**Product brief: five-finger right hand with wrist for a humanoid robot**

**Who needs it and why**
- We build humanoid robots in small batches. Our own workshop assembles and repairs them.
- The robots handle tools and small boxes made for people, so they need a hand of about human form that grips, pinches and tilts.

**Volume and cost**
- 40 right hands a year.
- Parts cost at most €6,000 a hand, with little money tied up in tooling.

**What it must do**
- Carry 2 kg in a closed grip, in any direction of gravity.
- Survive a 40 N jolt on one fingertip or on the thumb tip.
- Press with at least 8 N at any fingertip, even with the finger straight.
- Go from open hand to fist in 1.5 s or less.
- Pinch between thumb and index finger.
- Tilt at the wrist by at least 45° toward the palm and 45° toward the back. Within 25° of straight, also tilt 15° toward the thumb and 35° toward the little finger.
- Keep its grip and its wrist pose when motor power is cut.
- Know its position at power-up, without a homing move.

**Size and mass**
- Wrist joint to longest fingertip: at most 275 mm.
- Robot flange to longest fingertip: at most 450 mm.
- Width across the four fingers: at most 85 mm.
- Mass with wrist and forearm: at most 1.7 kg.

**What it fits**
- Robot arm flange ISO 9409-1-50-4-M6: recess 31.5 mm, four M6 threads on a 50 mm circle, one 6 mm pin.
- 24 V supply and CAN through one M12 hybrid plug. The stop circuit cuts motor power only.
- Finger and thumb motors: at most 48 W peak together.

**Environment and service**
- Indoors, dry and clean. No washing down.
- A damaged finger is changed with hand tools, leaving the other fingers in place.

## Design

**1. Turn the brief into loads**
- Wrist, forearm level: 2 kg at the palm, 135 mm from the wrist axis, gives 2.7 N m. The hand itself, about 0.7 kg at 0.1 m, adds 0.7 N m. The wrist holds 3.4 N m.
- Finger: the hard case is 40 N on a straight finger, with the load 68 mm from the knuckle.
- Hand and wrist must hold unpowered, so each axis needs a brake or a drive that locks itself.

**2. One motor curls a whole finger, through rigid links**
- A motor for each of three joints would need twelve in the fingers alone. Tendons save motors, but they need tension set again after a finger change, and a spring or second tendon to open.
- I use a push rod on a crank at the knuckle and two crossed links. As the knuckle turns 90°, the middle joint follows by about 83° and the tip joint by about 67°.
- The price is a fixed curl: a finger doesn't wrap itself round an odd shape.
- A torsion spring on each tip joint holds the play to one side.

**3. A screw drive that locks itself, folded to fit**
- A 10 mm motor with a 16:1 head gives 19 N mm at its rating. Geared straight to the knuckle it would need about 27 times more reduction to match the 0.52 N m that the screw gives there, and a brake.
- An M4 x 0.7 screw has a lead angle of 3.6°, below the friction angle of greased bronze on steel (about 5.7° at 0.1), so it holds without current.
- Force: 2π × 19.2 N mm / 0.7 mm × 0.23 efficiency = 40 N rated. At 0.4 A it is about 110 N, for a moment only.
- Speed: 27,000 rpm / 16 × 0.7 mm = 19.7 mm/s. The finger needs 20.6 mm, so it closes in 1.05 s unloaded.
- A motor in line with the screw adds at least its own 32 mm and takes the hand from 246 to 278 mm, over the 275 limit. It therefore lies beside the screw, 9.6 mm away, behind two 24-tooth gears.
- The gear case is 22 mm long and 14.2 mm wide. Four of them with the long side across the hand need 88 mm; turned the other way they fit modules 18.6 mm wide at a pitch of 19.
- The same drive serves four fingers, thumb curl and thumb swing. A slide potentiometer on each reads the nut.

**4. Follow the 40 N jolt through a straight finger**
- The pad moves 120 mm per radian of the knuckle and the rod's lever is 11.5 mm. The rod sees 40 × 120 / 11.5 = about 420 N.
- The screw's relief, 3.1 mm across, carries 420 / 7.5 mm² = 56 MPa. A thrust bearing under the gear takes this push, so the gearhead doesn't.
- The link from palm to middle phalanx pulls with about 560 N and the middle joint carries about 730 N. Its fork cheeks bear on 1.3 mm each: 730 / (2 × 3 × 1.3) = 94 MPa. The fingers' proximal and middle phalanges and the links are therefore 7075; the less loaded tips are 6061.
- The middle joint's bronze bushes see 730 / (2 × 3 × 2.4) = 51 MPa. That is acceptable for a rare jolt at standstill, not for running.
- Axles are tempered stainless steel. Each end screw seats on its axle, so tightening it can't pinch the fork.

**5. A thumb that swings and curls**
- The housing swings through 70° on two ball bearings and the thumb curls through 60°, with its tip coupled by one link.
- A 40 N load 90 mm from the swing axis loads bearings 18.4 mm apart with about 196 N each. They sit in the aluminium carrier, which also holds the swing drive.
- Rubber wraps the ends of index and thumb, so that they can pinch on rubber.

**6. A wrist pushed by two rods**
- Rotary gearmotors on both axes would put their mass and bulk at the joint. Two linear actuators in the forearm work together on both axes: equal strokes pitch the hand, opposite strokes yaw it.
- Straight: 2 × 300 N × 30.3 mm = 18 N m in pitch and 2 × 300 × 15.3 = 9.2 N m in yaw. At 60° of extension the pitch lever falls to 13.9 mm, which leaves 8.3 N m.
- The yaw axis slopes by 10°. The rods then stay at least 31° off being parallel to it at both ends of pitch; without the slope this drops to 23° in extension.
- A cross turns in four flanged bronze bushes. A rib under the wrist plate stops yaw 1° beyond its range, before the rod ends bind.
- Power-off brakes hold the actuators, and absolute encoders read both axes.

**7. Cables and electronics**
- Six flat leads loop over the back of the hand and enter the base behind a snap-in panel. Three rubber pads on one bar take their pull.
- A controller board lies in the base and a driver board stands on it. Six wires cross the wrist as a twisted four and a twisted pair, at least 80 mm long between their clips; the yaw encoder's own lead crosses on the palm side.
- Motor and logic supplies are separate, so a stop leaves the digits' potentiometers and the wrist encoders alive.

**8. Processes for 40 a year**
- *Milled aluminium:* metacarpals, phalanges, links, carrier, palm plate, drive housings, wrist and forearm. Most upright inside corners suit 4 and 6 mm cutters.
- *Turned:* axles, bushes, screws, nut tubes. Gears are hobbed.
- *Printed PA12:* base, panel, covers, nails, harness clip. The base has a curved skin, ribs, card guides and bosses in one piece; milling it would cost far more and a mould wouldn't pay.
- *Rubber:* tip pads are moulded because they wrap a curve; flat pads are cut from sheet.
- *Bought:* gearmotors, actuators, rod ends, ball bearings, springs, sensors, screws, connectors.

**9. Assembly**
1. Build six drives. Bond each pinion on its flat, so no press force passes through the gearhead.
2. Press the bushes; join each finger from the tip down, then lay it with its drive in the metacarpal.
3. Put swing drive and thumb in the carrier, then fit the palm plate with its four finger modules.
4. Screw on the base, slide in the boards, plug and clamp the flat leads, snap in the panel. Plug the wrist's wires into the controller while the base is still open below.
5. Build the forearm, cross and wrist plate, then fit the actuators.
6. Thread the harness, screw the hand to the plate, plug the wires into the forearm's junction, fit their clips, set the zeros.

*Service:* two palm screws, through holes in the palm pad, and a dowel hold each finger. Behind the panel its lead is freed from the shared clamp and unplugged.

**10. Check against the brief**
- 2 kg grip: met by estimate at the wrist, and by calculation in the fingers when they are fully closed; to be tested on thick objects, where they press less. Four closed fingers press with about 17 N each at rated current; with friction of 0.5 on both sides that holds 68 N against 20 N. The wrist needs an estimated 275 N per actuator at its worst pose, of 300 N. That margin is thin: it is used up when the load's centre lies about 150 mm from the wrist axis instead of 135. The sum must be repeated with weighed mass and measured friction, or with the stronger actuators that the jolt needs.
- 40 N jolt: missed at the wrist, to be tested in the digits. The finger's metal has margin, but the static ratings of the thrust bearing and of the thumb's swing bearings must be confirmed. A jolt toward the back of the hand may put 460 N on an actuator at the worst wrist pose, and one from the side more. Both are above its 360 N peak, and nothing shows yet that its brake and screw hold them. Before release the wrist needs actuators with both rated to hold the side jolt's force; they may be heavier and dearer. With the jolt 240 mm from the wrist and the yaw lever down to 8 mm, it is about 40 × 240 / (2 × 8) = 600 N, and the 3.4 N m of load and hand can add 3400 / (2 × 8) = 210 N. The rod ends' screws keep their balls seated only up to 650 N, so they must become stronger too. Still to be worked out are the highest force over all wrist poses and jolt directions, and the actuators, screws and lugs that carry it. The model still has the 300 N actuators and the 650 N screws, not these stronger ones.
- 8 N at the tip: met by calculation against a firm surface, 110 × 11.5 / 120 = 10.5 N straight; the thumb gives an estimated 24 N. The motor pushes so hard for a moment only, but the screw, with its 3.6° lead under a friction angle of 5.7°, keeps the force when the current falls back. How much of it stays as the rubber pad settles is to be tested. At rated current a straight finger presses with 40 × 11.5 / 120 = 3.8 N, so the force can drop to that on something that gives way. There the 8 N is missed, and the drive needs a motor with 8 / 3.8 = 2.1 times the rated torque before release.
- Fist in 1.5 s: met unloaded, 1.05 s.
- Thumb and index pinch: to be tested, after the model shows a pose where both pads meet.
- Wrist tilt: met, 54° and 60° in pitch, 17° and 40° in yaw. Full yaw exists only from 40° of extension to 30° of flexion; at the ends of pitch about 5° each way remains.
- Holding without power: met in the digits by the screws, 3.6° against 5.7°, within the jolt limit above. Not shown at the wrist: the worst pose asks 256 N of an actuator, and its brake's holding force must still be confirmed.
- Position at power-up: met, by potentiometers with 22 mm of travel for strokes up to 20.6 mm and by absolute wrist encoders.
- Lengths: met, 246 mm and 399 mm. Width: met, 75.6 mm.
- Mass: met by estimate, 1.31 kg; summing the pieces' volumes gives 1.48 kg, also inside 1.7. Stronger wrist actuators and finger motors may together add at most 0.22 kg to that.
- Flange, 24 V, CAN and stop circuit: met, with a 31.5 mm spigot, four 6.6 mm holes on a 50 mm circle, a 6 mm pin hole, and one M12 hybrid socket for CAN and separate motor and logic rails.
- 48 W: missed as drawn. Six motors stalled at 0.41 A take about 46 W, but all six turning at that current could reach 59 W. The slow 2 A fuse lets such a short peak pass. So the controller must shorten the pulses of all six before their power together passes 47 W; that limit isn't in the model yet, and is to be tested.
- Finger change: met, with two palm screws, the lead clamp and one plug to undo.
- Cost: not costed; the parts, stronger wrist actuators and finger motors included, must be priced against €6,000 before release. One drive six times, four equal finger modules, printed nylon and very few moulds serve it.
- Accepted weakness: the joints are open, which suits only the clean, dry place in the brief.

design.py (build123d, millimetres) builds the pieces and their assembly, and ends with product, the parts list, where each made piece names the folder of its shop programs. Its other words: bodies: what moves as one, the first standing still; joins: how the copies of a body hold; joints: a tree, each at 0 in the pose drawn; loops: pins that close a linkage; couples: gears, screws, belts and cables; springs: their two ends; cables: drawn only; order: each copy with the way it comes from, and how far; show: about six seconds of the product at work; stands: false if it is held, hung or bolted down; mounted: what a wall, door or bench holds; part_of: the larger machine; yearly: how many are made in a year; spec: the ratings, loads, sizes and flows of such a product; drives: what moves each axis; tools: tool points with their payload. Part 1 of 4:

FILE: design.py
"""Five-finger linkage hand on a two-rod wrist: six screw drives in the hand, two linear actuators in the forearm."""

import math

from build123d import *


# x runs from the index to the little finger, y toward the palm. Heights in the hand count from the top of its flange.
# Outlines are lists of circles (u, v, radius) that a belt runs round; a negative radius is a hollow.
# Angles of the digits count from z toward y.
FLANGE_HEIGHT = 178  # above the end of the forearm's spigot
EDGE = 0.3  # chamfer of the bright edges and of the mouths of fits
RUN = 0.04  # play of an axle in its reamed bore
PRESS = 0.03  # interference of bushes and spigots
BOND_GAP = 0.025  # room for retaining compound in a bonded seat
JOURNAL_PLAY = 0.01  # g6 in the inner ring of a ball bearing
SIDE_PLAY = 0.2
CORNER = 2.1  # upright corners that a 4 mm cutter leaves
WIDE_CORNER = 3.2  # upright corners that a 6 mm cutter leaves
CLEAR = {1.6: 1.8, 2: 2.2, 2.5: 2.7, 3: 3.4, 4: 4.5, 6: 6.6}
SUNK_HEAD = {1.6: 3.2, 2.5: 5.6}
THREAD_PITCH = {1.6: 0.35, 2: 0.4, 2.5: 0.45, 3: 0.5, 4: 0.7, 5: 0.8, 6: 1, 12: 1}
PIN, PIN_RUN, PIN_GRIP = 3, 3.05, 0.02  # bought m6 pins, the bores that turn on them, and how much smaller their seats are reamed
PIN_SEAT = PIN - PIN_GRIP
COAT_ROOM = 0.02  # in the eyes of the links, which are hard anodised after reaming

# Finger modules: name, x, rise over the index, knuckle angle
FINGERS = [("index", -28.5, 0, 15), ("middle", -9.5, 9, 23), ("ring", 9.5, 5, 37), ("little", 28.5, 0, 56)]
KNUCKLE_Y, KNUCKLE_Z, KNUCKLE_TRAVEL = 4.8, 140, 90
MODULE_WIDTH, PHALANX_WIDTH, TONGUE_WIDTH, LINK_WIDTH, CRANK_SLOT = 18.6, 14.4, 10.4, 5, 6.1
CHANNEL, FORK_SLOT, LINK_SLOT = PHALANX_WIDTH + SIDE_PLAY, TONGUE_WIDTH + SIDE_PLAY, LINK_WIDTH + SIDE_PLAY
# An axle runs through both cheeks of its fork. Its end screw seats on the axle, so it cannot pinch the fork.
KNUCKLE_AXLE, FOOT_AXLE, JOINT_AXLE = (5, 3, 6.5, 0.8, 2.5), (4, 2.5, 5.5, 0.6, 2), (3, 2, 4.5, 0.5, 1.5)  # bore, thread, counterbore, height of the heads, hex key
HEAD_SUNK, HEAD_ROOM, AXLE_FLOAT, AXLE_LEAD = 0.1, 0.1, 0.05, 0.15
END_SCREW = {2: 4, 2.5: 5, 3: 6}  # length by thread
KNUCKLE_BUSH, JOINT_BUSH, THUMB_BUSH = 6.5, 4.5, 4.5  # outside diameters
BUSH_SHORT = 0.2  # a bush is pressed flush with the flank and ends so far short of the slot

# Metacarpal, from the knuckle
FOOT, ANCHOR = (-10.5, -53), (-3, 6)
SOLE, PALM_Y, PALM_LEAN = -56.5, 9.2, 2.4
LEAN = math.tan(math.radians(PALM_LEAN))
METACARPAL = [*((PALM_Y - (z - SOLE) * LEAN - r * math.hypot(1, LEAN), z, r) for z, r in ((SOLE + 0.8, 0.8), (-13.4, 5))),
              (-0.5, 4.3, 4.8), (-2, 8.7, 2), (-7, 6, 1), (*FOOT, FOOT[1] - SOLE)]
CHANNEL_FLOORS = [(-3.6, -70, 20), (4.9, -50.3, 20), (5.9, -50.3, -36), (15, -13, 20)]  # y of the floor, z from and to
MOTOR_TROUGH = (6.4, 5.9, -42, 20)  # width, y of the floor, z from and to: the motor rocks into it as the finger closes
MODULE_SCREWS, MODULE_DOWEL = [(-4.5, 3.4), (5.3, 30)], (4.5, 3.4)  # x, and up the palm face from the sole
PALM_THREAD, MODULE_DOWEL_D, MODULE_DOWEL_DEPTH, MODULE_DOWEL_HOLE = 4.5, 2.5, 4, 2.55

# Proximal phalanx, from the knuckle
MIDDLE_JOINT, TIP_ANCHOR, CRANK = (-4.5, 26.5), (-8, 30.3), (-11.3, -9.3)
HUB_RADIUS, EYE_RADIUS = 4.3, 2.8
STOP_RADIUS = 2.15  # two hollows meet the anchor axle, 1.5 degrees beyond each end of the knuckle's travel
PROXIMAL = [(0, 0, HUB_RADIUS), (-3.8, 18, 5), (4.4, 25.5, -5), (-4.8, 30, 3.3), (-11.5, 32.2, 0.8), (-10.8, 14.7, 1.5), (-9, 6, -7),
            (*ANCHOR, -STOP_RADIUS), (0, 0, HUB_RADIUS), (-ANCHOR[1], ANCHOR[0], -STOP_RADIUS), (*CRANK, EYE_RADIUS), (-6, -12, -2.5), (-3, -5.9, 3.4)]
CRANK_RELIEF = [(-20, -20, 0), (8, -20, 0), (8, -4, 0), (0, 0, -4.9), (-5.5, 3, 0), (-20, 3, 0)]
HEAD_EAR, THREAD_EAR, HEAD_SEAT = 4.35, 6.1, 6.6  # outer faces of the crank's two ears, and the room of the eye screw's head
EYE_SHOULDER, EYE_THREAD = 7.5, 3  # the eye screw is a pivot: its shoulder seats on the tapped ear, and its head stands 0.1 off the other
PROXIMAL_WEB, PROXIMAL_FORK = -11.2, 17.5

# Middle phalanx, from the middle joint
TIP_JOINT, MIDDLE_PIN = (-3.9, 23), (5, 5.8)
MIDDLE = [(0, 0, 3.2), (*MIDDLE_PIN, 2.7), (-0.6, 17.4, 4), (*TIP_JOINT, 2.9), (-6.7, 24.2, 0.8), (-6, 11.6, 1.5), (-3.4, 4.6, -2.35)]
MIDDLE_RELIEF = [(-12, -6, 0), (12, -6, 0), (12, 16.5, 0), (0, 12.2, -5), (-12, 10.6, 0)]
MIDDLE_WEB, MIDDLE_FORK = -6.5, 14.4

# Fingertip, from the tip joint
TIP_PIN = (5.4, 3.2)
FINGERTIP = [(0, 0, 2.4), (*TIP_PIN, 2.7), (3.5, 16.5, 4), (-0.9, 22.5, 1.5)]
TIP_RELIEF = [(-8, -6, 0), (12, -6, 0), (12, 10.5, 0), (0.5, 8.3, -3.8), (-8, 7, 0)]
TIP_BACK, TIP_LENGTH, TIP_ROUND, TIP_SLOT = -2.4, 24.2, 5, [(-1, 8.5), (-9, 3.5)]  # slot: y of the floor, z of the end
NAIL_LENGTH, NAIL_WIDTH, NAIL_THICK, NAIL_SCREWS, NAIL_THREAD, NAIL_AT = 16, 8, 1.1, (-2, 2), 3.6, 17.5
PAD_THICK, PAD_NOSE = 1.2, (-0.5, 0.7)  # a pad thickens over the end of its tip, by this y and z, and stands proud of the nail
TIP_PAD = [(9, 10.5, 23.3), (6.5, 23.3, 30)]  # width, z from and to

# Return spring on each tip joint: it opens the digit with 10 to 19 N mm, which holds the play of links, axles and screw to one side
SPRING_WIRE, SPRING_D, SPRING_LENGTH, SPRING_LEGS = 0.5, 4, 4.6, (4.5, 7)  # legs: on the tip, on the phalanx under it

# Coupling links
KNUCKLE_LINK_LENGTH, TIP_LINK_LENGTH, THUMB_LINK_LENGTH = 26.6, 23.1, 28
KNUCKLE_LINK = [(0, 0, 2.9), (5, 5, -3.2), (0, KNUCKLE_LINK_LENGTH, 2.5), (-5, 20.3, -2.6), (-5.6, 9, 2), (-4.3, -1.4, 0.7)]
TIP_LINK = [(0, 0, 2.4), (4, 4.2, -2.5), (0.6, 17, 2.2), (0, TIP_LINK_LENGTH, 2.4), (-4.3, 18.5, -2.5), (-2, 7.5, 2)]  # its hollow clears the return spring
THUMB_LINK = [(0, 0, 2.6), (0, THUMB_LINK_LENGTH, 2.6)]

# Screw drive, from its foot axle: the screw on z, the motor beside it on +y
MODULE, TEETH, BACKLASH, GEARHEAD, SCREW_D = 0.4, 24, 0.05, 16, 4
CENTRES, LEAD = MODULE * TEETH, THREAD_PITCH[SCREW_D]
THRUST_BEARING = (3, 8, 3.5)  # bore, outside, height; it carries the grip
THRUST_SEAT = THRUST_BEARING[1] + BOND_GAP
BUSH_FLANGE, BUSH_TOP = 7.5, 10.5  # a bronze bush guides the screw; its flange takes a pull on the rod, 22 MPa at 420 N
CASE_RADIUS, CASE_SCREW, GEAR_ROOM = 6.2, (5.3, CENTRES / 2), 10.8
CASE = [(0, 0, CASE_RADIUS), (8.3, 1.7, -2.1), (*CASE_SCREW, 1.8), (8.3, 7.9, -2.1), (0, CENTRES, CASE_RADIUS), (-8.3, 7.9, -2.1),
        (-CASE_SCREW[0], CASE_SCREW[1], 1.8), (-8.3, 1.7, -2.1)]
LUG_HALF, LUG_END, CASE_UNDER, CASE_STEP, CASE_BOSS = 3.2, -3, 2, 4.6, 5.8
LOWER_BEARING, GEAR_FLOOR, BUSH_FACE, SPLIT, MOTOR_FACE, DECK, GUIDE_TOP = 2.5, 6, 8.4, 9, 10.2, 12.6, 40.3
SPIGOT_BORE, SPIGOT_END = 8, 3  # the housing's spigot is open toward the pinion from this y on
END_FLOAT = 0.2  # of the screw: 0.07 to 0.3 with seat, bearing, collar and flange at their limits; the return spring holds it to one side
GEAR_WIDTH, PINION_WIDTH, COLLAR_D, COLLAR_TOP = 2, 2.4, 6.5, BUSH_FACE - END_FLOAT
THRUST_JOURNAL_D, JOURNAL_END, JOURNAL_D = 3.006, LOWER_BEARING + 0.5, SCREW_D - RUN
GUIDE_BORE, GUIDE_BACK = 6, -4.4
GUIDE = [(-2.7, GUIDE_BACK + 1.5, 1.5), (2.7, GUIDE_BACK + 1.5, 1.5), (0, 0, 4.2)]
MOTOR_D, MOTOR_LENGTH, MOTOR_PILOT, MOTOR_SHAFT, MOTOR_SCREW, SHAFT_FLAT = 10, 32, 4, 2, 3.6, 0.7  # the flat counts from the axis
# The digits meet their stops at drive lengths of 43.1 and 64.6; the drive itself is free from 42.5 on.
RELIEF_D, THREAD_START, SCREW_END = 3.1, 11.6, 36.5
TUBE_LENGTH, NUT_LENGTH, TUBE_BORE, EYE_NECK, EYE_SPIGOT, EYE_D = 29, 7, 4.2, 2.9, 3.1, 5.8
EYE_STUD, EYE_PITCH, EYE_RELIEF, EYE_SEAT_DEPTH = 5, 0.5, (4.3, 1), 4  # fine thread; diameter and width of its relief
WIPER_D, WIPER_AT, GROOVE_D = 2, 3.6, 4.9
WIPER_SLOT, WIPER_TRAVEL = (13, 38.2), (14.6, 36.6)
GROOVE = (WIPER_AT - (WIPER_D + RUN) / 2, WIPER_AT + (WIPER_D + RUN) / 2)
TRACK_WIDTH, TRACK_THICK, TRACK_FACE, TRACK_SPAN, SLIDER_DEPTH = 5, 1.7, -3.9, (12.8, 39.5), 1  # case of the potentiometer, which closes the slot

# Grey cover of a finger drive, from the foot axle
COVER_WIDTH, COVER_WALL, COVER_CROWN, COVER_SPAN = 14.2, 0.8, -13.6, (-3.2, 49.5)
COVER_SIDE = [(-20, -5, 0), (-3.8, -5, 0), (-3.8, 2, 0), (-1.2, 5, 0), (-1.2, 14, 0), (4.2, 30, 0), (4.2, 45.8, 0), (-3, 45.8, 0), (-10.5, 51, 0), (-20, 51, 0)]
COVER_LIP, COVER_LEAN, LEAD_SLOT = 2.5, 1.5, (6.8, -0.6)
# Half of the clip: a stiff yoke across the cover, and an arm that grips the guide by 0.6 and lets go at about 10 N
COVER_CLIP = [(0, -8.6), (6.2, -8.6), (6.7, -6.4), (6.7, -4.8), (5.15, -4.8), (5.15, 4), (4.6, 4), (3.6, 2.5), (3.6, 2.25), (4.25, 1), (4.25, -3.55), (3, -4.8), (3, -6.1), (0, -6.1)]
COVER_CLIP_SPAN = (19, 29)
COVER_STOP, COVER_STOPS = (3, -6.4), [(CASE_UNDER - 1.25, -3.8), (DECK + 0.25, -4.6)]  # inner corner; z and y of the edge under and over the gear case

# Thumb: swing axis, then from the curl axis with y up and z along the housing
SWING_AXIS, SWING_ANGLE, SWING_RANGE, SWING_PLANE, SWING_FOOT = (-15.6, 2.9), 10, (-25, 45), 72, (33.5, -8.5)
THUMB_HEIGHT, THUMB_ANGLE, THUMB_RANGE = 78.2, 30, (-28, 32)
THUMB_ROOT, THUMB_TOP, THUMB_BOTTOM, THUMB_BELLY = -54.2, 3.9, -20.2, -24.3
THUMB_FOOT, THUMB_ANCHOR, THUMB_CRANK, THUMB_JOINT, THUMB_PIN = (-17, -49.7), (0.3, 7.8), (-15.7, -6.6), (0, 33.7), (4.7, 3.8)
SWING_LUG, SWING_PIN, LUG_RADIUS = (-15.8, -38.2), (-5.2, -50.8), 4.3  # x, z
SWING_BEARING = (4, 9, 4, 10.3)  # bore, outside, width, flange
SWING_SEAT, SWING_RECESS = SWING_BEARING[1] + BOND_GAP, 10.5
SWING_LEVEL, LUG_BOSS = SWING_PLANE - THUMB_HEIGHT, (5.4, CHANNEL - SIDE_PLAY)  # the swing shaft clamps both inner rings on the boss: diameter, height
LUG_HEIGHT, SWING_STACK = LUG_BOSS[1] - 2 * EDGE, LUG_BOSS[1] + 2 * SWING_BEARING[2]
# The swing pin slides in and is screwed home, so no press force goes through the bearings: its shoulder seats on the floor of the window
SWING_PIN_HEAD = THUMB_TOP - JOINT_AXLE[3] - HEAD_SUNK + AXLE_FLOAT  # y under its head
SWING_PIN_SHANK, SWING_STUD, SWING_STUD_RELIEF = SWING_PIN_HEAD - SWING_LEVEL + CRANK_SLOT / 2, (2.5, 3.9), (1.9, 0.9)  # stud and relief: diameter, length
THUMB_HOUSING = [(THUMB_TOP, THUMB_ROOT, 0), (THUMB_TOP - 3.1, 7.8, 3.1), (THUMB_BOTTOM + 11, -0.1, 11), (THUMB_BOTTOM, THUMB_ROOT, 0)]
THUMB_FLOORS = [(-13.2, -53, 20), (2.1, -48.5, 20), (10, -6.5, 20)]  # y of the floor, z from and to
ROOT_WINDOW, ROOT_NOTCH, ROOT_CHAMFER = (5.8, -45.6), (5, -13.6, 3), 3
THUMB_COVER_SCREWS, THUMB_COVER_BOSS, THUMB_COVER_SEAT = [(-CHANNEL / 2, z) for z in (-30.5, -20.5)], 2, 1.1  # x, z; radius of a boss, thickness under a head
EYE_SCREW_HATCH = 5.8  # in the inner flank, over the eye screw of the open thumb
THUMB_PROXIMAL = [(0, 0, 4.5), (1.5, 11, 4), (1.5, 19, 4), (0.9, 32.8, 3.4), (-2, 32.8, 3.9), (-11.5, 1.5, 7.7), (*THUMB_CRANK, EYE_RADIUS), (-9, -8, -3.5)]
THUMB_SLOTS = [(-10.3, CRANK_SLOT, -15, 18), (-5.5, CRANK_SLOT, -15, 28), (-3.2, FORK_SLOT, 23.5, 45)]  # y of the floor, width, z from and to
THUMB_EYE_FLOOR, ARC_SLOT, ARC_SWEEP = -1.5, 4.6, (5, -55.5)  # the end of the slot stops the closed thumb on its anchor pin
THUMB_PAD_FLOOR, THUMB_PAD_SPAN, THUMB_PAD_TONGUE, THUMB_PAD_THICK, THUMB_PAD_CORNER = 4.5, (1, 11), 14.5, 1, 1.5
THUMB_TIP = [(0, 0, 2.6), (*THUMB_PIN, 2.7), (1.2, 26, 5.5), (-2, 29.8, 2), (-2, 7, 2)]
THUMB_TIP_RELIEF = [(-8, -6, 0), (12, -6, 0), (12, 14, 0), (-1, 9, -3.8), (-8, 9, 0)]
THUMB_TIP_BACK, THUMB_TIP_LENGTH, THUMB_TIP_SLOT, THUMB_NAIL_AT = -4, 32, [(-1, 9), (-9, 3.5)], 25
THUMB_TIP_PAD = [(LINK_SLOT, 9.5, 15.5), (11, 15.5, 30), (8, 30, 40)]  # width, z from and to

# Carrier and palm plate
CARRIER_BOTTOM, CARRIER_TOP, CARRIER_END, CARRIER_LIP, CARRIER_WALL = 60, KNUCKLE_Z + SOLE, 37.8, 82.4, -18.4
STEP_BACK, EAR_RADIUS = -8, 6.1
CARRIER_BULGE = [(-16.8, CARRIER_TOP - 2.5, 2.5), (-4.3, 70.5, 17), (-17, CARRIER_BOTTOM + 2, 2)]
CARRIER_PLAN = [(45, -30, 0), (45, 22, 0), (-16, 22, 0), (*SWING_AXIS, EAR_RADIUS), (-9.8, -13.6, -4.5), (-5.3, -30, 0)]
PLATE_THICK, PLATE_BOTTOM = 2.5, -24.8
PALM_PLATE = [(-14, PLATE_BOTTOM + 3, 3), (CARRIER_END - 3, PLATE_BOTTOM + 3, 3), (CARRIER_END - 3, 41.5, 3), (-7, 33, 20), (3 - CARRIER_END, 41.5, 3),
              (1 - CARRIER_END, 1, 1), (-20.2, -3.2, -3.2)]
PALM_PAD = [(-9.5, -14, 3), (32.8, -14, 3), (32.8, 40, 3), (-7, 33, 18), (-32.8, 40, 3), (-32.8, 10.5, 3), (-16.5, 3.5, -4)]
PALM_PAD_THICK, PALM_PAD_HOLE = 1.5, 6
PLATE_SCREWS = [(x, up) for x in (-8, 10, 28) for up in (-21.2, -2.1)]  # x, and up the palm face from the carrier's top
CARRIER_SCREWS, CARRIER_DOWELS, CARRIER_THREAD = [(x, y) for x in (0, 15) for y in (-9, 7)], [(-2, -2), (26, 0)], 6

# Base: rows of z, x from and to, y from and to, corner radius
FLANGE_D, FLANGE_THICK, FLANGE_CIRCLE, FLANGE_DOWELS = 75, 6, 67, [(23, 23), (-23, -23)]
BASE_ROWS = [(-1, -29, 29, -29, 29, 28.9), (14, -29, 29, -29, 29, 28.9), (18, -28.5, 28.5, -26.5, 26.5, 24), (22, -26, 27, -19, 19.5, 12),
             (25, -25.3, 26.5, -16.5, 17, 7.5), (31, -27.3, 27, -17.4, 16.6, 7), (37, -29.3, 27.6, -18.2, 16.3, 7), (40, -31.8, 28.6, -18.7, 16.2, 7),
             (45, -34.2, 31.4, -19.4, 16, 7), (52, -35.8, 36, -20.4, 16, 7), (57, -36, 38.2, -20.8, 16, 7), (CARRIER_BOTTOM, -36, 37.4, -19.5, 16, 7)]
ROOM_ROWS = [(-7, -26, 26, -26, 26, 25.9), (12, -26, 26, -26, 26, 25.9), (16, -25.5, 25.5, -23.5, 23.5, 21), (20, -23, 24, -16, 16.5, 9),
             (24, -22.4, 23.6, -13.5, 14, 5), (37, -26.3, 24.7, -15.3, 13.4, 4.5), (45, -31, 28.4, -16.5, 13.2, 4.5), (50, -32.5, 31.5, -17.2, 13.2, 4.5)]
SHELF, BASE_DECK = 53, 56
RIB_THICK, RIB_BLEND, FOOT_BLEND, SHELF_ROUND = 3.2, 2, 1.8, 1.5
RIB = [(20, -1, 0), (37.3, -1, 0), (23.3, 11, 14), (25, 30, 0), (20, 30, 0)]
TALL_RIB = [*RIB[:2], (17.3, 12, 20), (26, 35, 0), (20, 35, 0)]  # under the little finger
PALM_RIB = [(16, -1, 0), *RIB[1:3], (17, 31.5, 0), (16, 31.5, 0)]
RIBS = [(RIB, (32, 212)), (PALM_RIB, [123]), (TALL_RIB, [320])]  # outline, angles from x
PANEL_FOOT, PANEL_LEAN, PANEL_WIDTH, PANEL_HEIGHT, PANEL_THICK, PANEL_GAP = (-16.65, 26), 8.2, 38, 23.5, 1.5, 0.25
MOUTH_WIDTH, MOUTH_FLOOR, OPENING_WIDTH = 35, 19.5, 33
HOOK_THICK, HOOK_DEPTH, HOOK_BARB, HOOK_CATCH = 1.4, (2.1, 5.5), 0.7, 2.95
HOOK_POST, HOOK_HEAD = (3.5, 6.5), (14, 17)  # up the panel; the arm bends between them

# Boards: the controller lies in the barrel, and the driver stands on it behind the access panel
BOARD_D, BOARD_THICK, CONTROLLER_Z, BOSS_TOP = 50, 1.6, 0.5, 19.7
BOARD_SCREWS = [(x, y) for x in (-10, 10) for y in (-18.5, 18.5)]
DRIVER_FRONT, DRIVER_WIDTH, DRIVER_SPAN, DRIVER_CORNER = -9, 41, (7, 45), 1
CARD_GUIDE, CARD_GRIP, CARD_PLAY, CARD_WALL = (18, 46.5), 1.2, 0.15, 1.4  # z from and to; how far it overlaps the board's edge
HEADER_PITCH, HEADER_ROWS, HEADER_LEVEL = 2, 15, 10.5  # z of its pins in the driver board
HEADER_AT = (0, DRIVER_FRONT - HEADER_PITCH)
SOCKET_SIZE, SOCKET_PITCH, SOCKET_ROWS = (10.2, 5.3, 1.9), 12.8, (30.5, 41)
FLEX_SOCKETS = [(column * SOCKET_PITCH, SOCKET_ROWS[row]) for column, row in ((-1, 1), (0, 1), (0, 0), (1, 1), (-1, 0), (1, 0))]  # x, z
BUS_SOCKET, SOCKET_HEIGHT = (-15, -1), 5

# Clamp of the flex leads, just inside the mouth. It slopes so that a straight key reaches its screws through the panel's opening.
# A bar seats on two posts; each of its three pads is squeezed 20% by a pair of leads, and holds them against 12 N
CLAMP_AT, CLAMP_SLOPE, CLAMP_BAR, CLAMP_PAD, CLAMP_POST = (-15.2, 48.3), 30, (32.2, 5.5, 1.5), (6.5, 5, 1.5), (5.6, 1.4)  # y, z; post: width, height
CLAMP_SCREWS, CLAMP_LANES, CLAMP_INSERT = [(hand * SOCKET_PITCH / 2, 0) for hand in (-1, 1)], [(k * SOCKET_PITCH, 0) for k in (-1, 0, 1)], (3, 2, 3)  # insert: outside, thread, length

# Flex leads: five cores side by side. Their runs over the back of the hand are x, y, z and the twist since the place before.
FLEX_CORES, FLEX_PITCH = 5, 1
# The swing's lead makes half a twist, so that all six reach their sockets with the contacts toward the board and track 1 on the same side.
# The curl's lead passes inside the bow of the index finger's, and keeps 2 from it over the whole swing
FLEX_RUNS = {"index": [(-31.8, -21, 83, 15), (-32.8, -26.9, 80.6, 10), (-31.2, -32.8, 75.9, 0), (-27.6, -36.1, 68.1, 0), (-23.9, -34.1, 58.9, 5), (-19.3, -28.7, 52.2, 5), (-14.4, -22.9, 48.4, 20)],
             "middle": [(-12.1, -17.8, 87.1, 5), (-13, -25.7, 81.8, 0), (-12.4, -30.8, 73.5, 10), (-10.2, -32.1, 65.1, 5), (-7.5, -30.1, 58, -5), (-4.5, -27, 52.5, 0), (-1.6, -22.7, 48.6, 20)],
             "ring": [(6.3, -19.7, 82.1, 0), (4.8, -23.7, 76.4, -5), (3.1, -26.8, 69.4, -5), (0.7, -28.8, 60.8, -5), (-1, -28.7, 52.4, -5), (-0.8, -23.8, 47.6, 0)],
             "little": [(26.9, -23.2, 82.7, 0), (23.8, -27.9, 77.4, -15), (19.7, -28.7, 71, -5), (15.2, -27.4, 64.4, 0), (11.7, -26.7, 58, -5), (10.9, -25.4, 51.7, -5), (11.7, -21.8, 49, 5)],
             "thumb curl": [(-29.5, -18.2, 70.5, -35), (-25.4, -23.5, 64, -35), (-16.5, -29.2, 58.8, 45), (-12, -33.7, 53.7, 45), (-10.7, -31.3, 48.9, 20), (-11.7, -26.7, 46.9, 5), (-12.5, -22.7, 46.8, -5)],
             "thumb swing": [(38.2, -21.7, 68.4, -10), (31.9, -25.3, 65.7, -35), (26.1, -27.3, 64, -35), (20.2, -28.9, 61.5, -25), (15.3, -29.1, 57, -25), (12.7, -27.4, 51.4, -25), (12.3, -23.1, 48, -20)]}

# Wrist
PLATE_TOP, PLATE_UNDER = -FLANGE_THICK, -10
WRIST_Y, WRIST_Z, PITCH_RANGE, YAW_RANGE = 11, -22, (-60, 54), (-17, 40)
YAW_SLOPE = 10  # the yaw axis rises toward the rods, which keeps the linkage 30 degrees off its dead points at both ends of the pitch range
FORK_INNER, CHEEK, CHEEK_RADIUS, ROOT_BLEND = 12, 4, 8, 4.2
# The cross swings in four greased bronze bushes, whose flanges take the thrust from inside the forks; nothing clamps across its end float
TRUNNION_D, WRIST_SEAT, WRIST_FLANGE, WRIST_FLOAT = 6, 8, (10, 1), 0.15  # flange: diameter, thickness
CROSS_ARM, CROSS_HALF = 10, FORK_INNER - WRIST_FLANGE[1] - WRIST_FLOAT / 2
TRUNNION_SHOULDER, TRUNNION_THREAD, TRUNNION_GAP = 8, 6, 0.3  # the shoulder seats in the cross, and the head stands so far off the cheek
TRUNNION_COLLAR = (8, 2)  # under each button head: diameter, length
CROSS_PILOT = CROSS_HALF + TRUNNION_SHOULDER - FORK_INNER - CHEEK - TRUNNION_GAP
TRUNNION_HEX, TRUNNION_HEAD, TRUNNION_RELIEF, MAGNET, MAGNET_POCKET = 7, 3.2, (3.1, 1.4), (4, 2), 4.1
ENCODER_RADIUS, ENCODER_HEIGHT, ENCODER_TAB, ENCODER_SCREWS, ENCODER_SPIGOT = 8.2, 6, 1.5, [(5.5, 8.6), (-5.5, 8.6)], (11, 0.6)
PLATE_WINDOWS = [(2, 23, 2.3, 22), (-21, -9, -10, 17)]
# A rib under the plate lands on the cross so many degrees beyond each end of the yaw range, before the rod ends bind
YAW_OVERRUN, YAW_RIB = 1, (-CHEEK_RADIUS, PLATE_WINDOWS[0][0], 7, 7)  # rib: x from and to, length, height over the yaw axis
WIRE_D = 1.4  # AWG 24, fine strands; the contacts of the JST PH plug crimp on 0.8 to 1.5
CLIP_SCREW, CLIP_THICK, CLIP_SLOT, CLIP_SPAN = (-24.5, -3), 2, WIRE_D - 0.3, (-8.5, 3.5)  # grips the six wires in a row
ROD_X, ROD_Y, ROD_TOP, ROD_BOTTOM = 15.5, -19.3, -19.8, -157
ROD_LUG, ROD_SPOT_FACE = (4.2, 10.3, 4.5), 12  # lug: x from and to, radius
ROD_RELIEF = (0.8, 7)  # depth and height: the ulnar rod end leans into it at full yaw
ROD_SCREW, BALL_D, BALL_OUT, BALL_NECK = 4, 10, 6, 6.4
BALL_WAIST = 6  # the necks taper to this at the ball
ROD_CANT = sum(YAW_RANGE) / 2  # the rod ends' screws lie level in the middle of the yaw range, so the balls tilt 31 degrees at most as the rods lean
MOUNT_BALL_HALF = 3.7
MOUNT_LUG = (4, ROD_X - MOUNT_BALL_HALF, 7)  # so broad that an actuator rolls 10 degrees at most
ROD_END_D, ROD_END_THICK, ROD_END_NECK = 14.5, 5, 10
ROD_D, ROD_LENGTH, TUBE_SIDE, TUBE_TOP = 9, 80, 12, -57.5
ACTUATOR_MOTOR, ACTUATOR_GEARBOX = (17.5, 22, 45), (12, 22)  # offset, diameter, length; z from and to above the mount
COLUMN_GAP, FOREARM_TOP, FOREARM_THICK = -48, -167, 8
SPINE_THICK, SPINE_SCREWS, SPINE_KEY, SPINE_THREAD, SPINE_SEAT = 6, (-58, -107, -156), 1.5, 6, (6, 5.5)
COLUMN_BACK, COLUMN_FRONT = WRIST_Y - CHEEK_RADIUS, WRIST_Y + CHEEK_RADIUS
SPINE = [(COLUMN_BACK + SPINE_KEY, FOREARM_TOP, 0), (COLUMN_BACK + SPINE_KEY, -41.5, 0), (15, -90, 49), (-22, -110, 10), (-14, FOREARM_TOP, 0)]
SPINE_HOLLOW = [(-5, -45, 8.3), (10, -42, 3)]  # the rod ends' lugs dip into it
SPINE_WINDOW = [(-14, -72, 6), (-17, -108, 8), (-8, -146, 3.5), (-8.5, -72, 4)]
COLUMN_WINDOWS = [(hand * 8.5, z) for hand in (-1, 1) for z in (-88, -132)]
FOREARM_SCREWS, FOREARM_THREAD, FOREARM_SEAT = [(-9, WRIST_Y), (9, WRIST_Y), (0, -10)], 9, (8, 4.4)
FOREARM_D, MOUNT_CIRCLE, MOUNT_THREAD, MOUNT_SPIGOT, MOUNT_SPIGOT_LENGTH = 80, 50, 6, 31.5 - RUN / 2, 3  # ISO 9409-1-50-4-M6, under the wrist's centre
INLET_Y, INLET_LUG, INLET_THREAD = 41, (4, 9, 8.5), 12  # lug: x from and to, radius
COLUMN_FLANK = -FORK_INNER - CHEEK
JUNCTION_Z, JUNCTION_SIZE, JUNCTION_SCREWS = -95, (9, 16, 22), (-6, 6)
# P-clips on the flank take the pull of the wrist's wires and of the supply off the junction: y, z of the loop, and its turn
P_CLIPS, P_CLIP_BORE, P_CLIP_BAND, P_CLIP_REACH = [(6.5, -75, 0), (14.5, -126, 180)], 4.3, (7, 0.8), 7.5  # band: width, thickness
# Between their two clips the wrist's wires, a twisted four and a twisted pair, bow outside the sweep of the rod end. They are 80 long or more; the wrist asks for 76.
POWER_BOW = [(-18.7, -9, -21.3), (-26, -14, -29), (-33, -16.5, -38), (-34, -18.5, -48), (-26.5, -16, -54), (-20, -6, -55), (-18.3, 3, -61)]
LOGIC_BOW = [(-18, 2.5, -21), (-23, 0, -29), (-28, -5, -36), (-29, -9, -44), (-26.5, -8.5, -52.5), (-23, -0.5, -57), (-19.8, 7.3, -62)]
RADIAL_LOOP = [(-26, 14, -70), (-31, 6, -66), (-36, -5, -60), (-36, -15, -58), (-32, -20, -67)]  # the radial actuator's four wires; a cable tie sits on the second place
BOW_STATIONS, BOW_ON_HAND = 15, 5

UP = (Align.CENTER, Align.CENTER, Align.MIN)
DOWN = (Align.CENTER, Align.CENTER, Align.MAX)
FLIP = Rot(180, 0, 0)


# ---------------------------------------------------------------- sketches and features

def belt(circles):
    """The outline that runs anticlockwise round circles (u, v, radius)."""
    ways = [math.atan2(b[1] - a[1], b[0] - a[0]) - math.asin((b[2] - a[2]) / math.dist(a[:2], b[:2])) for a, b in zip(circles, circles[1:] + circles[:1])]
    arcs = []
    for (u, v, r), before, after in zip(circles, ways[-1:] + ways, ways):
        sweep = (after - before) % math.tau if r >= 0 else -((before - after) % math.tau)
        arcs.append([(u + r * math.sin(before + sweep * k / 2), v - r * math.cos(before + sweep * k / 2)) for k in range(3)])
    with BuildSketch() as sketch:
        with BuildLine():
            for arc, following in zip(arcs, arcs[1:] + arcs[:1]):
                if math.dist(arc[0], arc[1]) > 1e-6:
                    ThreePointArc(*arc)
                Line(arc[2], following[0])
        make_face()
    return sketch.sketch


def oblong(u0, u1, v0, v1, r=0):
    return belt([(u0 + r, v0 + r, r), (u1 - r, v0 + r, r), (u1 - r, v1 - r, r), (u0 + r, v1 - r, r)])


def slot(width, v0, v1, r=CORNER):
    return oblong(-width / 2, width / 2, v0, v1, r)


def turned(points):
    """The half section (radius, z) of a round piece."""
    return Plane.XZ * belt([(r, z, 0) for r, z in points])


def sleeve(outside, bore, length, edge):
    """The half section of a tube with chamfered ends."""
    return turned([(bore / 2, 0), (outside / 2 - edge, 0), (outside / 2, edge), (outside / 2, length - edge), (outside / 2 - edge, length), (bore / 2, length)])


def spur_gear():
    """Involute teeth of 20 degrees, one of them on +x."""
    pitch = CENTRES / 2
    base, tip, root = pitch * math.cos(math.radians(20)), pitch + MODULE, pitch - 1.25 * MODULE
    involute = lambda r: math.tan(a := math.acos(min(base / r, 1))) - a
    half = lambda r: (math.pi * MODULE / 2 - BACKLASH) / (2 * pitch) + involute(pitch) - involute(r)
    with BuildSketch() as sketch:
        with BuildLine():
            for k in range(TEETH):
                on = lambda r, side, tooth=k: (r * math.cos(a := tooth * math.tau / TEETH + side * half(r)), r * math.sin(a))
                ThreePointArc(on(root, -1), on(pitch, -1), on(tip, -1))
                Line(on(tip, -1), on(tip, 1))
                ThreePointArc(on(tip, 1), on(pitch, 1), on(root, 1))
                Line(on(root, 1), on(root, -1, k + 1))
        make_face()
    return sketch.sketch


def side(x):
    """The plane at x; u and v are y and z, and it extrudes toward +x."""
    return Plane.YZ.offset(x)


def level(y):
    """The plane at y; u and v are x and z, and it extrudes toward -y."""
    return Plane.XZ.offset(-y)


def both_sides(width, *points):
    """Places on both flanks of a piece, z pointing outward."""
    return [Pos(hand * width / 2, *p) * Rot(0, hand * 90, 0) for p in points for hand in (-1, 1)]


def across(*points, x=0):
    return [Pos(x, *p) * Rot(0, 90, 0) for p in points]


def flank_edges(part, width):
    return [e for f in part.faces().filter_by(Plane.YZ) if abs(abs(f.center().X) - width / 2) < 1e-4 for e in f.outer_wire().edges()]


def countersunk(d, depth):
    """The room of a countersunk screw below its place."""
    with BuildPart() as room:
        revolve(turned([(0, -depth), (CLEAR[d] / 2, -depth), (CLEAR[d] / 2, (CLEAR[d] - SUNK_HEAD[d]) / 2), (SUNK_HEAD[d] / 2, 0), (SUNK_HEAD[d] / 2, 0.2), (0, 0.2)]), Axis.Z)
    return room.part


def between_heads(size, width):
    return width - 2 * (size[3] + HEAD_SUNK)


def axle_bore(size, width):
    """The room of an axle along z, through a fork of this width: a reamed bore, and a counterbore at each end."""
    with BuildPart() as room:
        Cylinder(size[0] / 2, width)
        with Locations([Rot(turn, 0, 0) * Pos(0, 0, between_heads(size, width) / 2) for turn in (0, 180)]):
            Cylinder(size[2] / 2, 4, align=UP)
    return room.part


def tapped(d, depth, pitch=None):
    """A blind tapped hole below its place: the thread, then the core hole and the drill's point."""
    pitch = pitch or THREAD_PITCH[d]
    core, drilled = (d - pitch) / 2, depth + 2 * pitch
    with BuildPart() as room:
        revolve(turned([(0, -drilled - 0.6 * core), (core, -drilled), (core, -depth), (d / 2, -depth), (d / 2, 0.2), (0, 0.2)]), Axis.Z)
    return room.part


def reamed(d, depth):
    """A blind dowel hole below its place, with its lead-in and the drill's point."""
    core = d / 2 - 0.1
    with BuildPart() as room:
        revolve(turned([(0, -depth - 0.7 - 0.6 * core), (core, -depth - 0.7), (core, -depth), (d / 2, -depth), (d / 2, -EDGE), (d / 2 + EDGE + 0.1, 0.1), (0, 0.1)]), Axis.Z)
    return room.part


def skin(rows, step=2):
    """Rounded sections at even heights, on curves that pass through the rows without overshooting them."""
    rates = [[(v - u) / (b[0] - a[0]) for u, v in zip(a, b)] for a, b in zip(rows, rows[1:])]
    slopes = [rates[0], *([2 * p * q / (p + q) if p * q > 0 else 0 for p, q in zip(a, b)] for a, b in zip(rates, rates[1:])), rates[-1]]
    count, sections = round((rows[-1][0] - rows[0][0]) / step), []
    for i in range(count + 1):
        z = rows[0][0] + (rows[-1][0] - rows[0][0]) * i / count
        k = max(j for j in range(len(rows) - 1) if rows[j][0] <= z)
        h = rows[k + 1][0] - rows[k][0]
        t = (z - rows[k][0]) / h
        row = [(1 + 2 * t) * (1 - t) ** 2 * a + t * (1 - t) ** 2 * h * p + t * t * (3 - 2 * t) * b + t * t * (t - 1) * h * q for a, b, p, q in zip(rows[k], rows[k + 1], slopes[k], slopes[k + 1])]
        sections.append(Plane.XY.offset(z) * oblong(*row[1:]))
    return sections


# ---------------------------------------------------------------- linkages

def swung(point, angle, origin=(0, 0)):
    s, c = math.sin(math.radians(angle)), math.cos(math.radians(angle))
    return origin[0] + point[0] * c + point[1] * s, origin[1] - point[0] * s + point[1] * c


def heading(a, b):
    return math.degrees(math.atan2(b[0] - a[0], b[1] - a[1]))


def square_to(ahead, width):
    return ahead.cross(Vector(width)).cross(ahead).normalized()


def coupled(joint, pin, anchor, length):
    """The angle of a phalanx on joint whose pin a link of this length ties to anchor."""
    span, arm = math.dist(joint, anchor), math.hypot(*pin)
    return heading(anchor, joint) + 180 - math.degrees(math.acos((span ** 2 + arm ** 2 - length ** 2) / (2 * span * arm))) - heading((0, 0), pin)


def posed(point, angle):
    return Pos(0, *point) * Rot(-angle, 0, 0)


def finger_linkage(angle):
    """Where a finger's pieces lie from its knuckle."""
    joint, anchor, eye = swung(MIDDLE_JOINT, angle), swung(TIP_ANCHOR, angle), swung(CRANK, angle)
    middle = coupled(joint, MIDDLE_PIN, ANCHOR, KNUCKLE_LINK_LENGTH)
    tip_joint = swung(TIP_JOINT, middle, joint)
    tip = coupled(tip_joint, TIP_PIN, anchor, TIP_LINK_LENGTH)
    return dict(frame=Pos(), proximal=posed((0, 0), angle), middle=posed(joint, middle), tip=posed(tip_joint, tip),
                link=posed(ANCHOR, heading(ANCHOR, swung(MIDDLE_PIN, middle, joint))), tip_link=posed(anchor, heading(anchor, swung(TIP_PIN, tip, tip_joint))),
                drive=posed(FOOT, heading(FOOT, eye))), math.dist(FOOT, eye)


def thumb_linkage(angle):
    joint, eye = swung(THUMB_JOINT, angle), swung(THUMB_CRANK, angle)
    tip = coupled(joint, THUMB_PIN, THUMB_ANCHOR, THUMB_LINK_LENGTH)
    return dict(frame=Pos(), proximal=posed((0, 0), angle), tip=posed(joint, tip), link=posed(THUMB_ANCHOR, heading(THUMB_ANCHOR, swung(THUMB_PIN, tip, joint))),
                drive=posed(THUMB_FOOT, heading(THUMB_FOOT, eye))), math.dist(THUMB_FOOT, eye)


def bend(places, first, second):
    """The angle from one piece of a digit to another."""
    return heading((0, 0), tuple((places[first].inverse() * places[second]).z_axis.direction)[1:])


def thumb_place(swing):
    """The thumb's curl axis in the hand."""
    return Pos(*SWING_AXIS, THUMB_HEIGHT) * Rot(0, 0, 180 + SWING_ANGLE + swing) * Rot(90, 0, 0) * Pos(-SWING_LUG[0], 0, -SWING_LUG[1])


def swing_drive(swing):
    foot, eye = Vector(*SWING_FOOT, SWING_PLANE), (thumb_place(swing) * Pos(SWING_PIN[0], SWING_LEVEL, SWING_PIN[1])).position
    return Plane(foot, x_dir=(0, 0, 1), z_dir=eye - foot).location, (eye - foot).length


# The palm face, z outward and y up along it: on a metacarpal from its sole, and in the hand from the carrier's top
MODULE_FACE = Pos(0, PALM_Y, SOLE) * Rot(90 + PALM_LEAN, 0, 0) * Rot(0, 180, 0)
PALM_FACE = Pos(0, KNUCKLE_Y, KNUCKLE_Z) * MODULE_FACE
PANEL_FACE = Pos(0, *PANEL_FOOT) * Rot(90 + PANEL_LEAN, 0, 0)
CLAMP_FACE = Pos(0, *CLAMP_AT) * Rot(180 - CLAMP_SLOPE, 0, 0)


def on_palm(x, up, rise=0):
    """A place on the palm face, whose own x runs against the hand's."""
    return Pos(-x, up + rise * math.hypot(1, LEAN))


PALM_SCREWS = [on_palm(x + u, up, rise) for _, x, rise, _ in FINGERS for u, up in MODULE_SCREWS] + [on_palm(*p) for p in PLATE_SCREWS]
PALM_DOWELS = [on_palm(x + MODULE_DOWEL[0], MODULE_DOWEL[1], rise) for _, x, rise, _ in FINGERS]
FLANGE_SCREWS = [(FLANGE_CIRCLE / 2 * u, FLANGE_CIRCLE / 2 * v) for u, v in ((1, 0), (0, 1), (-1, 0), (0, -1))]
MOUNT_HOLES = [(u * MOUNT_CIRCLE / math.sqrt(8), WRIST_Y + v * MOUNT_CIRCLE / math.sqrt(8)) for u in (-1, 1) for v in (-1, 1)]
MOUNT_PIN = (MOUNT_CIRCLE / 2, WRIST_Y)


# ---------------------------------------------------------------- fingers

def make_metacarpal():
    with BuildPart() as part:
        extrude(side(0) * belt(METACARPAL), amount=MODULE_WIDTH / 2, both=True)
        chamfer(flank_edges(part, MODULE_WIDTH), EDGE)
        for floor, z0, z1 in CHANNEL_FLOORS:
            extrude(level(floor) * slot(CHANNEL, z0, z1, WIDE_CORNER), amount=40, mode=Mode.SUBTRACT)
        extrude(level(MOTOR_TROUGH[1]) * slot(MOTOR_TROUGH[0], *MOTOR_TROUGH[2:], 3.1), amount=5, mode=Mode.SUBTRACT)
        for point, size in (((0, 0), KNUCKLE_AXLE), (ANCHOR, FOOT_AXLE), (FOOT, FOOT_AXLE)):
            with Locations(across(point)):
                add(axle_bore(size, MODULE_WIDTH), mode=Mode.SUBTRACT)
        with Locations([MODULE_FACE * on_palm(*p) for p in MODULE_SCREWS]):
            add(tapped(2.5, PALM_THREAD), mode=Mode.SUBTRACT)
        with Locations(MODULE_FACE * on_palm(*MODULE_DOWEL)):
            add(reamed(MODULE_DOWEL_D - PIN_GRIP, MODULE_DOWEL_DEPTH), mode=Mode.SUBTRACT)
    return part.part


def make_proximal_phalanx():
    with BuildPart() as part:
        extrude(side(0) * belt(PROXIMAL), amount=PHALANX_WIDTH / 2, both=True)
        extrude(side(-HEAD_EAR) * belt(CRANK_RELIEF), amount=-5, mode=Mode.SUBTRACT)
        extrude(side(THREAD_EAR) * belt(CRANK_RELIEF), amount=5, mode=Mode.SUBTRACT)
        chamfer(flank_edges(part, PHALANX_WIDTH), EDGE)
        extrude(level(PROXIMAL_WEB) * slot(CRANK_SLOT, -20, 40), amount=-20, mode=Mode.SUBTRACT)
        extrude(level(-16) * slot(CRANK_SLOT, -20, 0), amount=-20, mode=Mode.SUBTRACT)
        extrude(level(PROXIMAL_WEB) * slot(FORK_SLOT, PROXIMAL_FORK, 40), amount=-20, mode=Mode.SUBTRACT)
        with Locations(across((0, 0))):
            Hole(KNUCKLE_BUSH / 2)
        with Locations(across(CRANK)):
            Cylinder(PIN_RUN / 2, 10, align=DOWN, mode=Mode.SUBTRACT)
            Cylinder(2.5 / 2, 10, align=UP, mode=Mode.SUBTRACT)
        with Locations(across(MIDDLE_JOINT, TIP_ANCHOR)):
            add(axle_bore(JOINT_AXLE, PHALANX_WIDTH), mode=Mode.SUBTRACT)
    return part.part


def make_middle_phalanx():
    with BuildPart() as part:
        extrude(side(0) * belt(MIDDLE), amount=PHALANX_WIDTH / 2, both=True)
        for hand in (-1, 1):
            extrude(side(hand * TONGUE_WIDTH / 2) * belt(MIDDLE_RELIEF), amount=hand * 5, mode=Mode.SUBTRACT)
        chamfer(flank_edges(part, PHALANX_WIDTH), EDGE)
        extrude(level(MIDDLE_WEB) * slot(LINK_SLOT, -10, 30), amount=-20, mode=Mode.SUBTRACT)
        extrude(level(MIDDLE_WEB) * slot(FORK_SLOT, MIDDLE_FORK, 35), amount=-20, mode=Mode.SUBTRACT)
        with Locations(across((0, 0))):
            Hole(JOINT_BUSH / 2)
        for point, width in ((TIP_JOINT, PHALANX_WIDTH), (MIDDLE_PIN, TONGUE_WIDTH)):
            with Locations(across(point)):
                add(axle_bore(JOINT_AXLE, width), mode=Mode.SUBTRACT)
    return part.part


def nail_place(back, at):
    """The middle of a nail on the back of a tip, z outward."""
    return Pos(0, back, at) * Rot(90, 0, 0)

def tip_blank(outline, relief, length, slots, nail):
    """What the fingertips and the thumb's tip have in common."""
    with BuildPart() as part:
        extrude(side(0) * belt(outline), amount=PHALANX_WIDTH / 2, both=True)
        for hand in (-1, 1):
            extrude(side(hand * TONGUE_WIDTH / 2) * belt(relief), amount=hand * 5, mode=Mode.SUBTRACT)
        chamfer(flank_edges(part, PHALANX_WIDTH), EDGE)
        extrude(level(0) * slot(PHALANX_WIDTH + 1, -20, length, TIP_ROUND + 2), amount=20, both=True, mode=Mode.INTERSECT)
        for floor, end in slots:
            extrude(level(floor) * slot(LINK_SLOT, -10, end), amount=-20, mode=Mode.SUBTRACT)
        with Locations([nail * Pos(0, v) for v in NAIL_SCREWS]):
            add(tapped(1.6, NAIL_THREAD), mode=Mode.SUBTRACT)
    return part.part


def make_fingertip():
    with BuildPart() as part:
        add(tip_blank(FINGERTIP, TIP_RELIEF, TIP_LENGTH, TIP_SLOT, nail_place(TIP_BACK, NAIL_AT)))
        with Locations(across((0, 0))):
            Hole(JOINT_AXLE[0] / 2)
        with Locations(across(TIP_PIN)):
            add(axle_bore(JOINT_AXLE, TONGUE_WIDTH), mode=Mode.SUBTRACT)
    return part.part


def link(outline, length, first_bore, second_bore):
    with BuildPart() as part:
        extrude(side(0) * belt(outline), amount=LINK_WIDTH / 2, both=True)
        chamfer(flank_edges(part, LINK_WIDTH), EDGE)
        for z, bore in ((0, first_bore), (length, second_bore)):
            with Locations(across((0, z))):
                Hole((bore + COAT_ROOM) / 2)
    return part.part


def make_knuckle_link():
    return link(KNUCKLE_LINK, KNUCKLE_LINK_LENGTH, FOOT_AXLE[0], JOINT_AXLE[0])


def make_tip_link():
    return link(TIP_LINK, TIP_LINK_LENGTH, JOINT_AXLE[0], JOINT_AXLE[0])


def make_nail():
    with BuildPart() as part:
        with BuildSketch():
            SlotOverall(NAIL_LENGTH, NAIL_WIDTH, rotation=90)
        extrude(amount=NAIL_THICK)
        fillet(part.edges().group_by(Axis.Z)[-1], 0.5)
        with Locations([(0, v, NAIL_THICK) for v in NAIL_SCREWS]):
            add(countersunk(1.6, 2), mode=Mode.SUBTRACT)
    return part.part


def pad(outline, back, steps):
    """A rubber skin over the palm side and the end of a tip; steps: width, z from and to."""
    end = max(outline, key=lambda circle: circle[1])
    with BuildPart() as part:
        for width, z0, z1 in steps:
            extrude(side(0) * oblong(back if z1 > end[1] else 0, 20, z0, z1), amount=width / 2, both=True)
        extrude(side(0) * belt([(u + PAD_NOSE[0] * (v == end[1]), v + PAD_NOSE[1] * (v == end[1]), r + PAD_THICK) for u, v, r in outline]), amount=10, both=True, mode=Mode.INTERSECT)
        extrude(side(0) * belt(outline), amount=10, both=True, mode=Mode.SUBTRACT)
    return part.part


def make_fingertip_pad():
    return pad(FINGERTIP, TIP_BACK + 0.6, TIP_PAD)


def trough(radius, bottom, top, lip):
    """A half-round bar that lies open toward +y, domed at its foot."""
    with BuildPart() as part:
        extrude(Plane.XY.offset(bottom) * belt([(0, COVER_CROWN + COVER_WIDTH / 2, radius), (radius, 10, 0), (-radius, 10, 0)]), amount=top - bottom)
        for end, edge in ((0, radius - 0.6), (-1, lip)):
            fillet([e for e in part.edges().group_by(Axis.Z)[end] if e.center().Y < 9], edge)
    return part.part


def make_drive_cover():
    half, (bottom, top) = COVER_WIDTH / 2, COVER_SPAN
    with BuildPart() as part:
        add(trough(half, bottom, top, COVER_LIP), rotation=(-COVER_LEAN, 0, 0))
        add(trough(half - COVER_WALL, bottom + COVER_WALL, top - COVER_WALL, COVER_LIP - COVER_WALL), rotation=(-COVER_LEAN, 0, 0), mode=Mode.SUBTRACT)
        extrude(Plane.XY.offset(top - 3) * slot(COVER_WIDTH - 2 * COVER_LIP - 0.4, COVER_CROWN + COVER_LIP + 1.5, 12, 4), amount=4, mode=Mode.SUBTRACT)
        extrude(side(0) * belt(COVER_SIDE), amount=10, both=True, mode=Mode.INTERSECT)
        extrude(Plane.XY.offset(LEAD_SLOT[1]) * slot(LEAD_SLOT[0], -20, 0, 0), amount=-5, mode=Mode.SUBTRACT)
        # clips and stops
        for hand in (-1, 1):
            extrude(Plane.XY.offset(COVER_CLIP_SPAN[0]) * belt([(hand * x, y, 0) for x, y in COVER_CLIP[::hand]]), amount=COVER_CLIP_SPAN[1] - COVER_CLIP_SPAN[0], dir=(0, 0, 1))
            for z, edge in COVER_STOPS:
                extrude(Plane.XY.offset(z) * oblong(*sorted((hand * COVER_STOP[0], hand * (half - 0.65))), COVER_STOP[1], edge), amount=1)
    return part.part


def headed_pin(size, stem):
    """A pin with a hex socket in its head; z = 0 is under the head. stem: its half section from the tip up."""
    _, _, counterbore, head, key = size
    rim = counterbore / 2 - HEAD_ROOM
    with BuildPart() as part:
        revolve(turned([*stem, (rim, 0), (rim, head - AXLE_LEAD), (rim - AXLE_LEAD, head), (key / 2, head), (key / 2, head - key - EDGE), (0, head - 1.3 * key - EDGE)]), Axis.Z)
        with BuildSketch(Plane.XY.offset(head)):
            RegularPolygon(key / 2 + 0.01, 6, major_radius=False)
        extrude(amount=-key, mode=Mode.SUBTRACT)
    return part.part


def axle(size, length, play=RUN):
    """A headed pin with a tapped end."""
    r, screw = (size[0] - play) / 2, size[1]
    with BuildPart() as part:
        add(headed_pin(size, [(0, -length), (r - AXLE_LEAD, -length), (r, EDGE - length), (r, 0)]))
        with Locations(Pos(0, 0, -length) * FLIP):
            add(tapped(screw, END_SCREW[screw] + 1.5 * THREAD_PITCH[screw]), mode=Mode.SUBTRACT)
    return part.part


def fork_axle(size, width):
    return axle(size, between_heads(size, width) + AXLE_FLOAT)


def bush(outside, bore, length):
    with BuildPart() as part:
        revolve(sleeve(outside + PRESS, bore, length - BUSH_SHORT, EDGE), Axis.Z)
    return part.part


def flanged_bush(bore, seat, flange, face, shoulder, end):
    """face, shoulder, end: z of its thrust face, of the back of its flange, and of its far end."""
    r = (seat + PRESS) / 2
    with BuildPart() as part:
        revolve(turned([(bore / 2, face), (flange / 2, face), (flange / 2, shoulder), (r, shoulder), (r, end - EDGE), (r - EDGE, end), (bore / 2, end)]), Axis.Z)
    return part.part


def make_knuckle_axle():
    return fork_axle(KNUCKLE_AXLE, MODULE_WIDTH)


def make_foot_axle():
    return fork_axle(FOOT_AXLE, MODULE_WIDTH)


def make_joint_axle():
    return fork_axle(JOINT_AXLE, PHALANX_WIDTH)


def make_link_axle():
    return fork_axle(JOINT_AXLE, TONGUE_WIDTH)


def make_swing_shaft():
    return axle(FOOT_AXLE, SWING_STACK - SIDE_PLAY, JOURNAL_PLAY)


def make_swing_pin():
    (stud, length), (neck, relief), shoulder = SWING_STUD, SWING_STUD_RELIEF, -SWING_PIN_SHANK
    return headed_pin(JOINT_AXLE, [(0, shoulder - length), (stud / 2 - EDGE, shoulder - length), (stud / 2, shoulder - length + EDGE), (stud / 2, shoulder - relief),
                                   (neck / 2, shoulder - relief), (neck / 2, shoulder), (PIN / 2, shoulder), (PIN / 2, 0)])


def make_knuckle_bush():
    return bush(KNUCKLE_BUSH, KNUCKLE_AXLE[0], (PHALANX_WIDTH - CRANK_SLOT) / 2)


def make_joint_bush():
    return bush(JOINT_BUSH, JOINT_AXLE[0], (TONGUE_WIDTH - LINK_SLOT) / 2)


def make_thumb_bush():
    return bush(THUMB_BUSH, PIN_RUN, (PHALANX_WIDTH - CRANK_SLOT) / 2)


# ---------------------------------------------------------------- screw drive

CASE_SCREWS = [(hand * CASE_SCREW[0], CASE_SCREW[1]) for hand in (-1, 1)]
MOTOR_SCREWS = [(hand * MOTOR_SCREW, CENTRES) for hand in (-1, 1)]


def make_gear_case():
    with BuildPart() as part:
        extrude(Plane.XY.offset(CASE_STEP) * belt(CASE), amount=SPLIT - CASE_STEP)
        with Locations((0, 0, LUG_END)):
            Cylinder(CASE_BOSS, CASE_STEP - LUG_END, align=UP)
        with Locations([(0, hand * (LUG_HALF + 2), CASE_UNDER) for hand in (-1, 1)]):
            Box(20, 4, 10, align=DOWN, mode=Mode.SUBTRACT)
        with Locations([(0, y, GEAR_FLOOR - EDGE) for y in (0, CENTRES)]):
            Cylinder(GEAR_ROOM / 2, 5, align=UP, mode=Mode.SUBTRACT)
        with Locations((0, 0, LOWER_BEARING)):
            Cylinder(THRUST_SEAT / 2, 5, align=UP, mode=Mode.SUBTRACT)
        with Locations([(*p, SPLIT) for p in CASE_SCREWS]):
            Hole(2 / 2)
        with Locations(across((0, 0))):
            Hole(FOOT_AXLE[0] / 2)
    return part.part


def make_drive_housing():
    with BuildPart() as part:
        extrude(Plane.XY.offset(SPLIT) * belt(CASE), amount=DECK - SPLIT)
        extrude(Plane.XY.offset(DECK) * belt(GUIDE), amount=GUIDE_TOP - DECK)
        with BuildSketch(Plane.XY.offset(BUSH_FACE)):
            Circle((GEAR_ROOM - RUN) / 2)
            Circle(SPIGOT_BORE / 2, mode=Mode.SUBTRACT)
            add(oblong(-GEAR_ROOM, GEAR_ROOM, SPIGOT_END, GEAR_ROOM), mode=Mode.SUBTRACT)
        extrude(amount=SPLIT - BUSH_FACE)
        with Locations((0, 0, SPLIT)):
            Hole(GUIDE_BORE / 2)
        with Locations((0, CENTRES, MOTOR_FACE)):
            Cylinder(MOTOR_D / 2 + 0.15, 5, align=UP, mode=Mode.SUBTRACT)
            Cylinder((MOTOR_PILOT + 0.05) / 2, MOTOR_FACE - SPLIT, align=DOWN, mode=Mode.SUBTRACT)
        with Locations([Pos(*p, SPLIT) * Rot(180, 0, 0) for p in MOTOR_SCREWS]):
            add(countersunk(1.6, 2), mode=Mode.SUBTRACT)
        with Locations([(*p, DECK) for p in CASE_SCREWS]):
            Hole(CLEAR[2] / 2)
        extrude(level(TRACK_FACE) * slot(TRACK_WIDTH + 0.1, TRACK_SPAN[0] - 0.05, GUIDE_TOP + 3, 1.1), amount=1, mode=Mode.SUBTRACT)
        extrude(level(0) * slot(WIPER_D + 0.3, *WIPER_SLOT, 1.1), amount=6, mode=Mode.SUBTRACT)
    return part.part


def make_screw_bush():
    return flanged_bush(SCREW_D, GUIDE_BORE, BUSH_FLANGE, BUSH_FACE, SPLIT, BUSH_TOP)


def make_lead_screw():
    """Screw and gear in one; z counts from the foot axle."""
    foot, journal, collar, relief, root = THRUST_JOURNAL_D / 2, JOURNAL_D / 2, COLLAR_D / 2, RELIEF_D / 2, SCREW_D / 2 - LEAD / 2
    with BuildPart() as part:
        revolve(turned([(0, JOURNAL_END), (foot - EDGE, JOURNAL_END), (foot, JOURNAL_END + EDGE), (foot, GEAR_FLOOR), (collar, GEAR_FLOOR), (collar, COLLAR_TOP), (journal, COLLAR_TOP),
                        (journal, BUSH_TOP), (relief, BUSH_TOP), (relief, THREAD_START), (SCREW_D / 2, THREAD_START), (SCREW_D / 2, SCREW_END - 0.4), (root, SCREW_END), (0, SCREW_END)]), Axis.Z)
        extrude(Plane.XY.offset(GEAR_FLOOR) * spur_gear(), amount=GEAR_WIDTH)
    return part.part


def flatted(d, flat):
    with BuildSketch() as sketch:
        Circle(d / 2)
        add(oblong(flat, d, -d, d), mode=Mode.SUBTRACT)
    return sketch.sketch


def make_pinion():
    """It slides on the motor's shaft up to the end of the flat, so no press force goes through the gearhead."""
    with BuildPart() as part:
        extrude(spur_gear(), amount=PINION_WIDTH)
        extrude(flatted(MOTOR_SHAFT, SHAFT_FLAT), amount=PINION_WIDTH, mode=Mode.SUBTRACT)
    return part.part
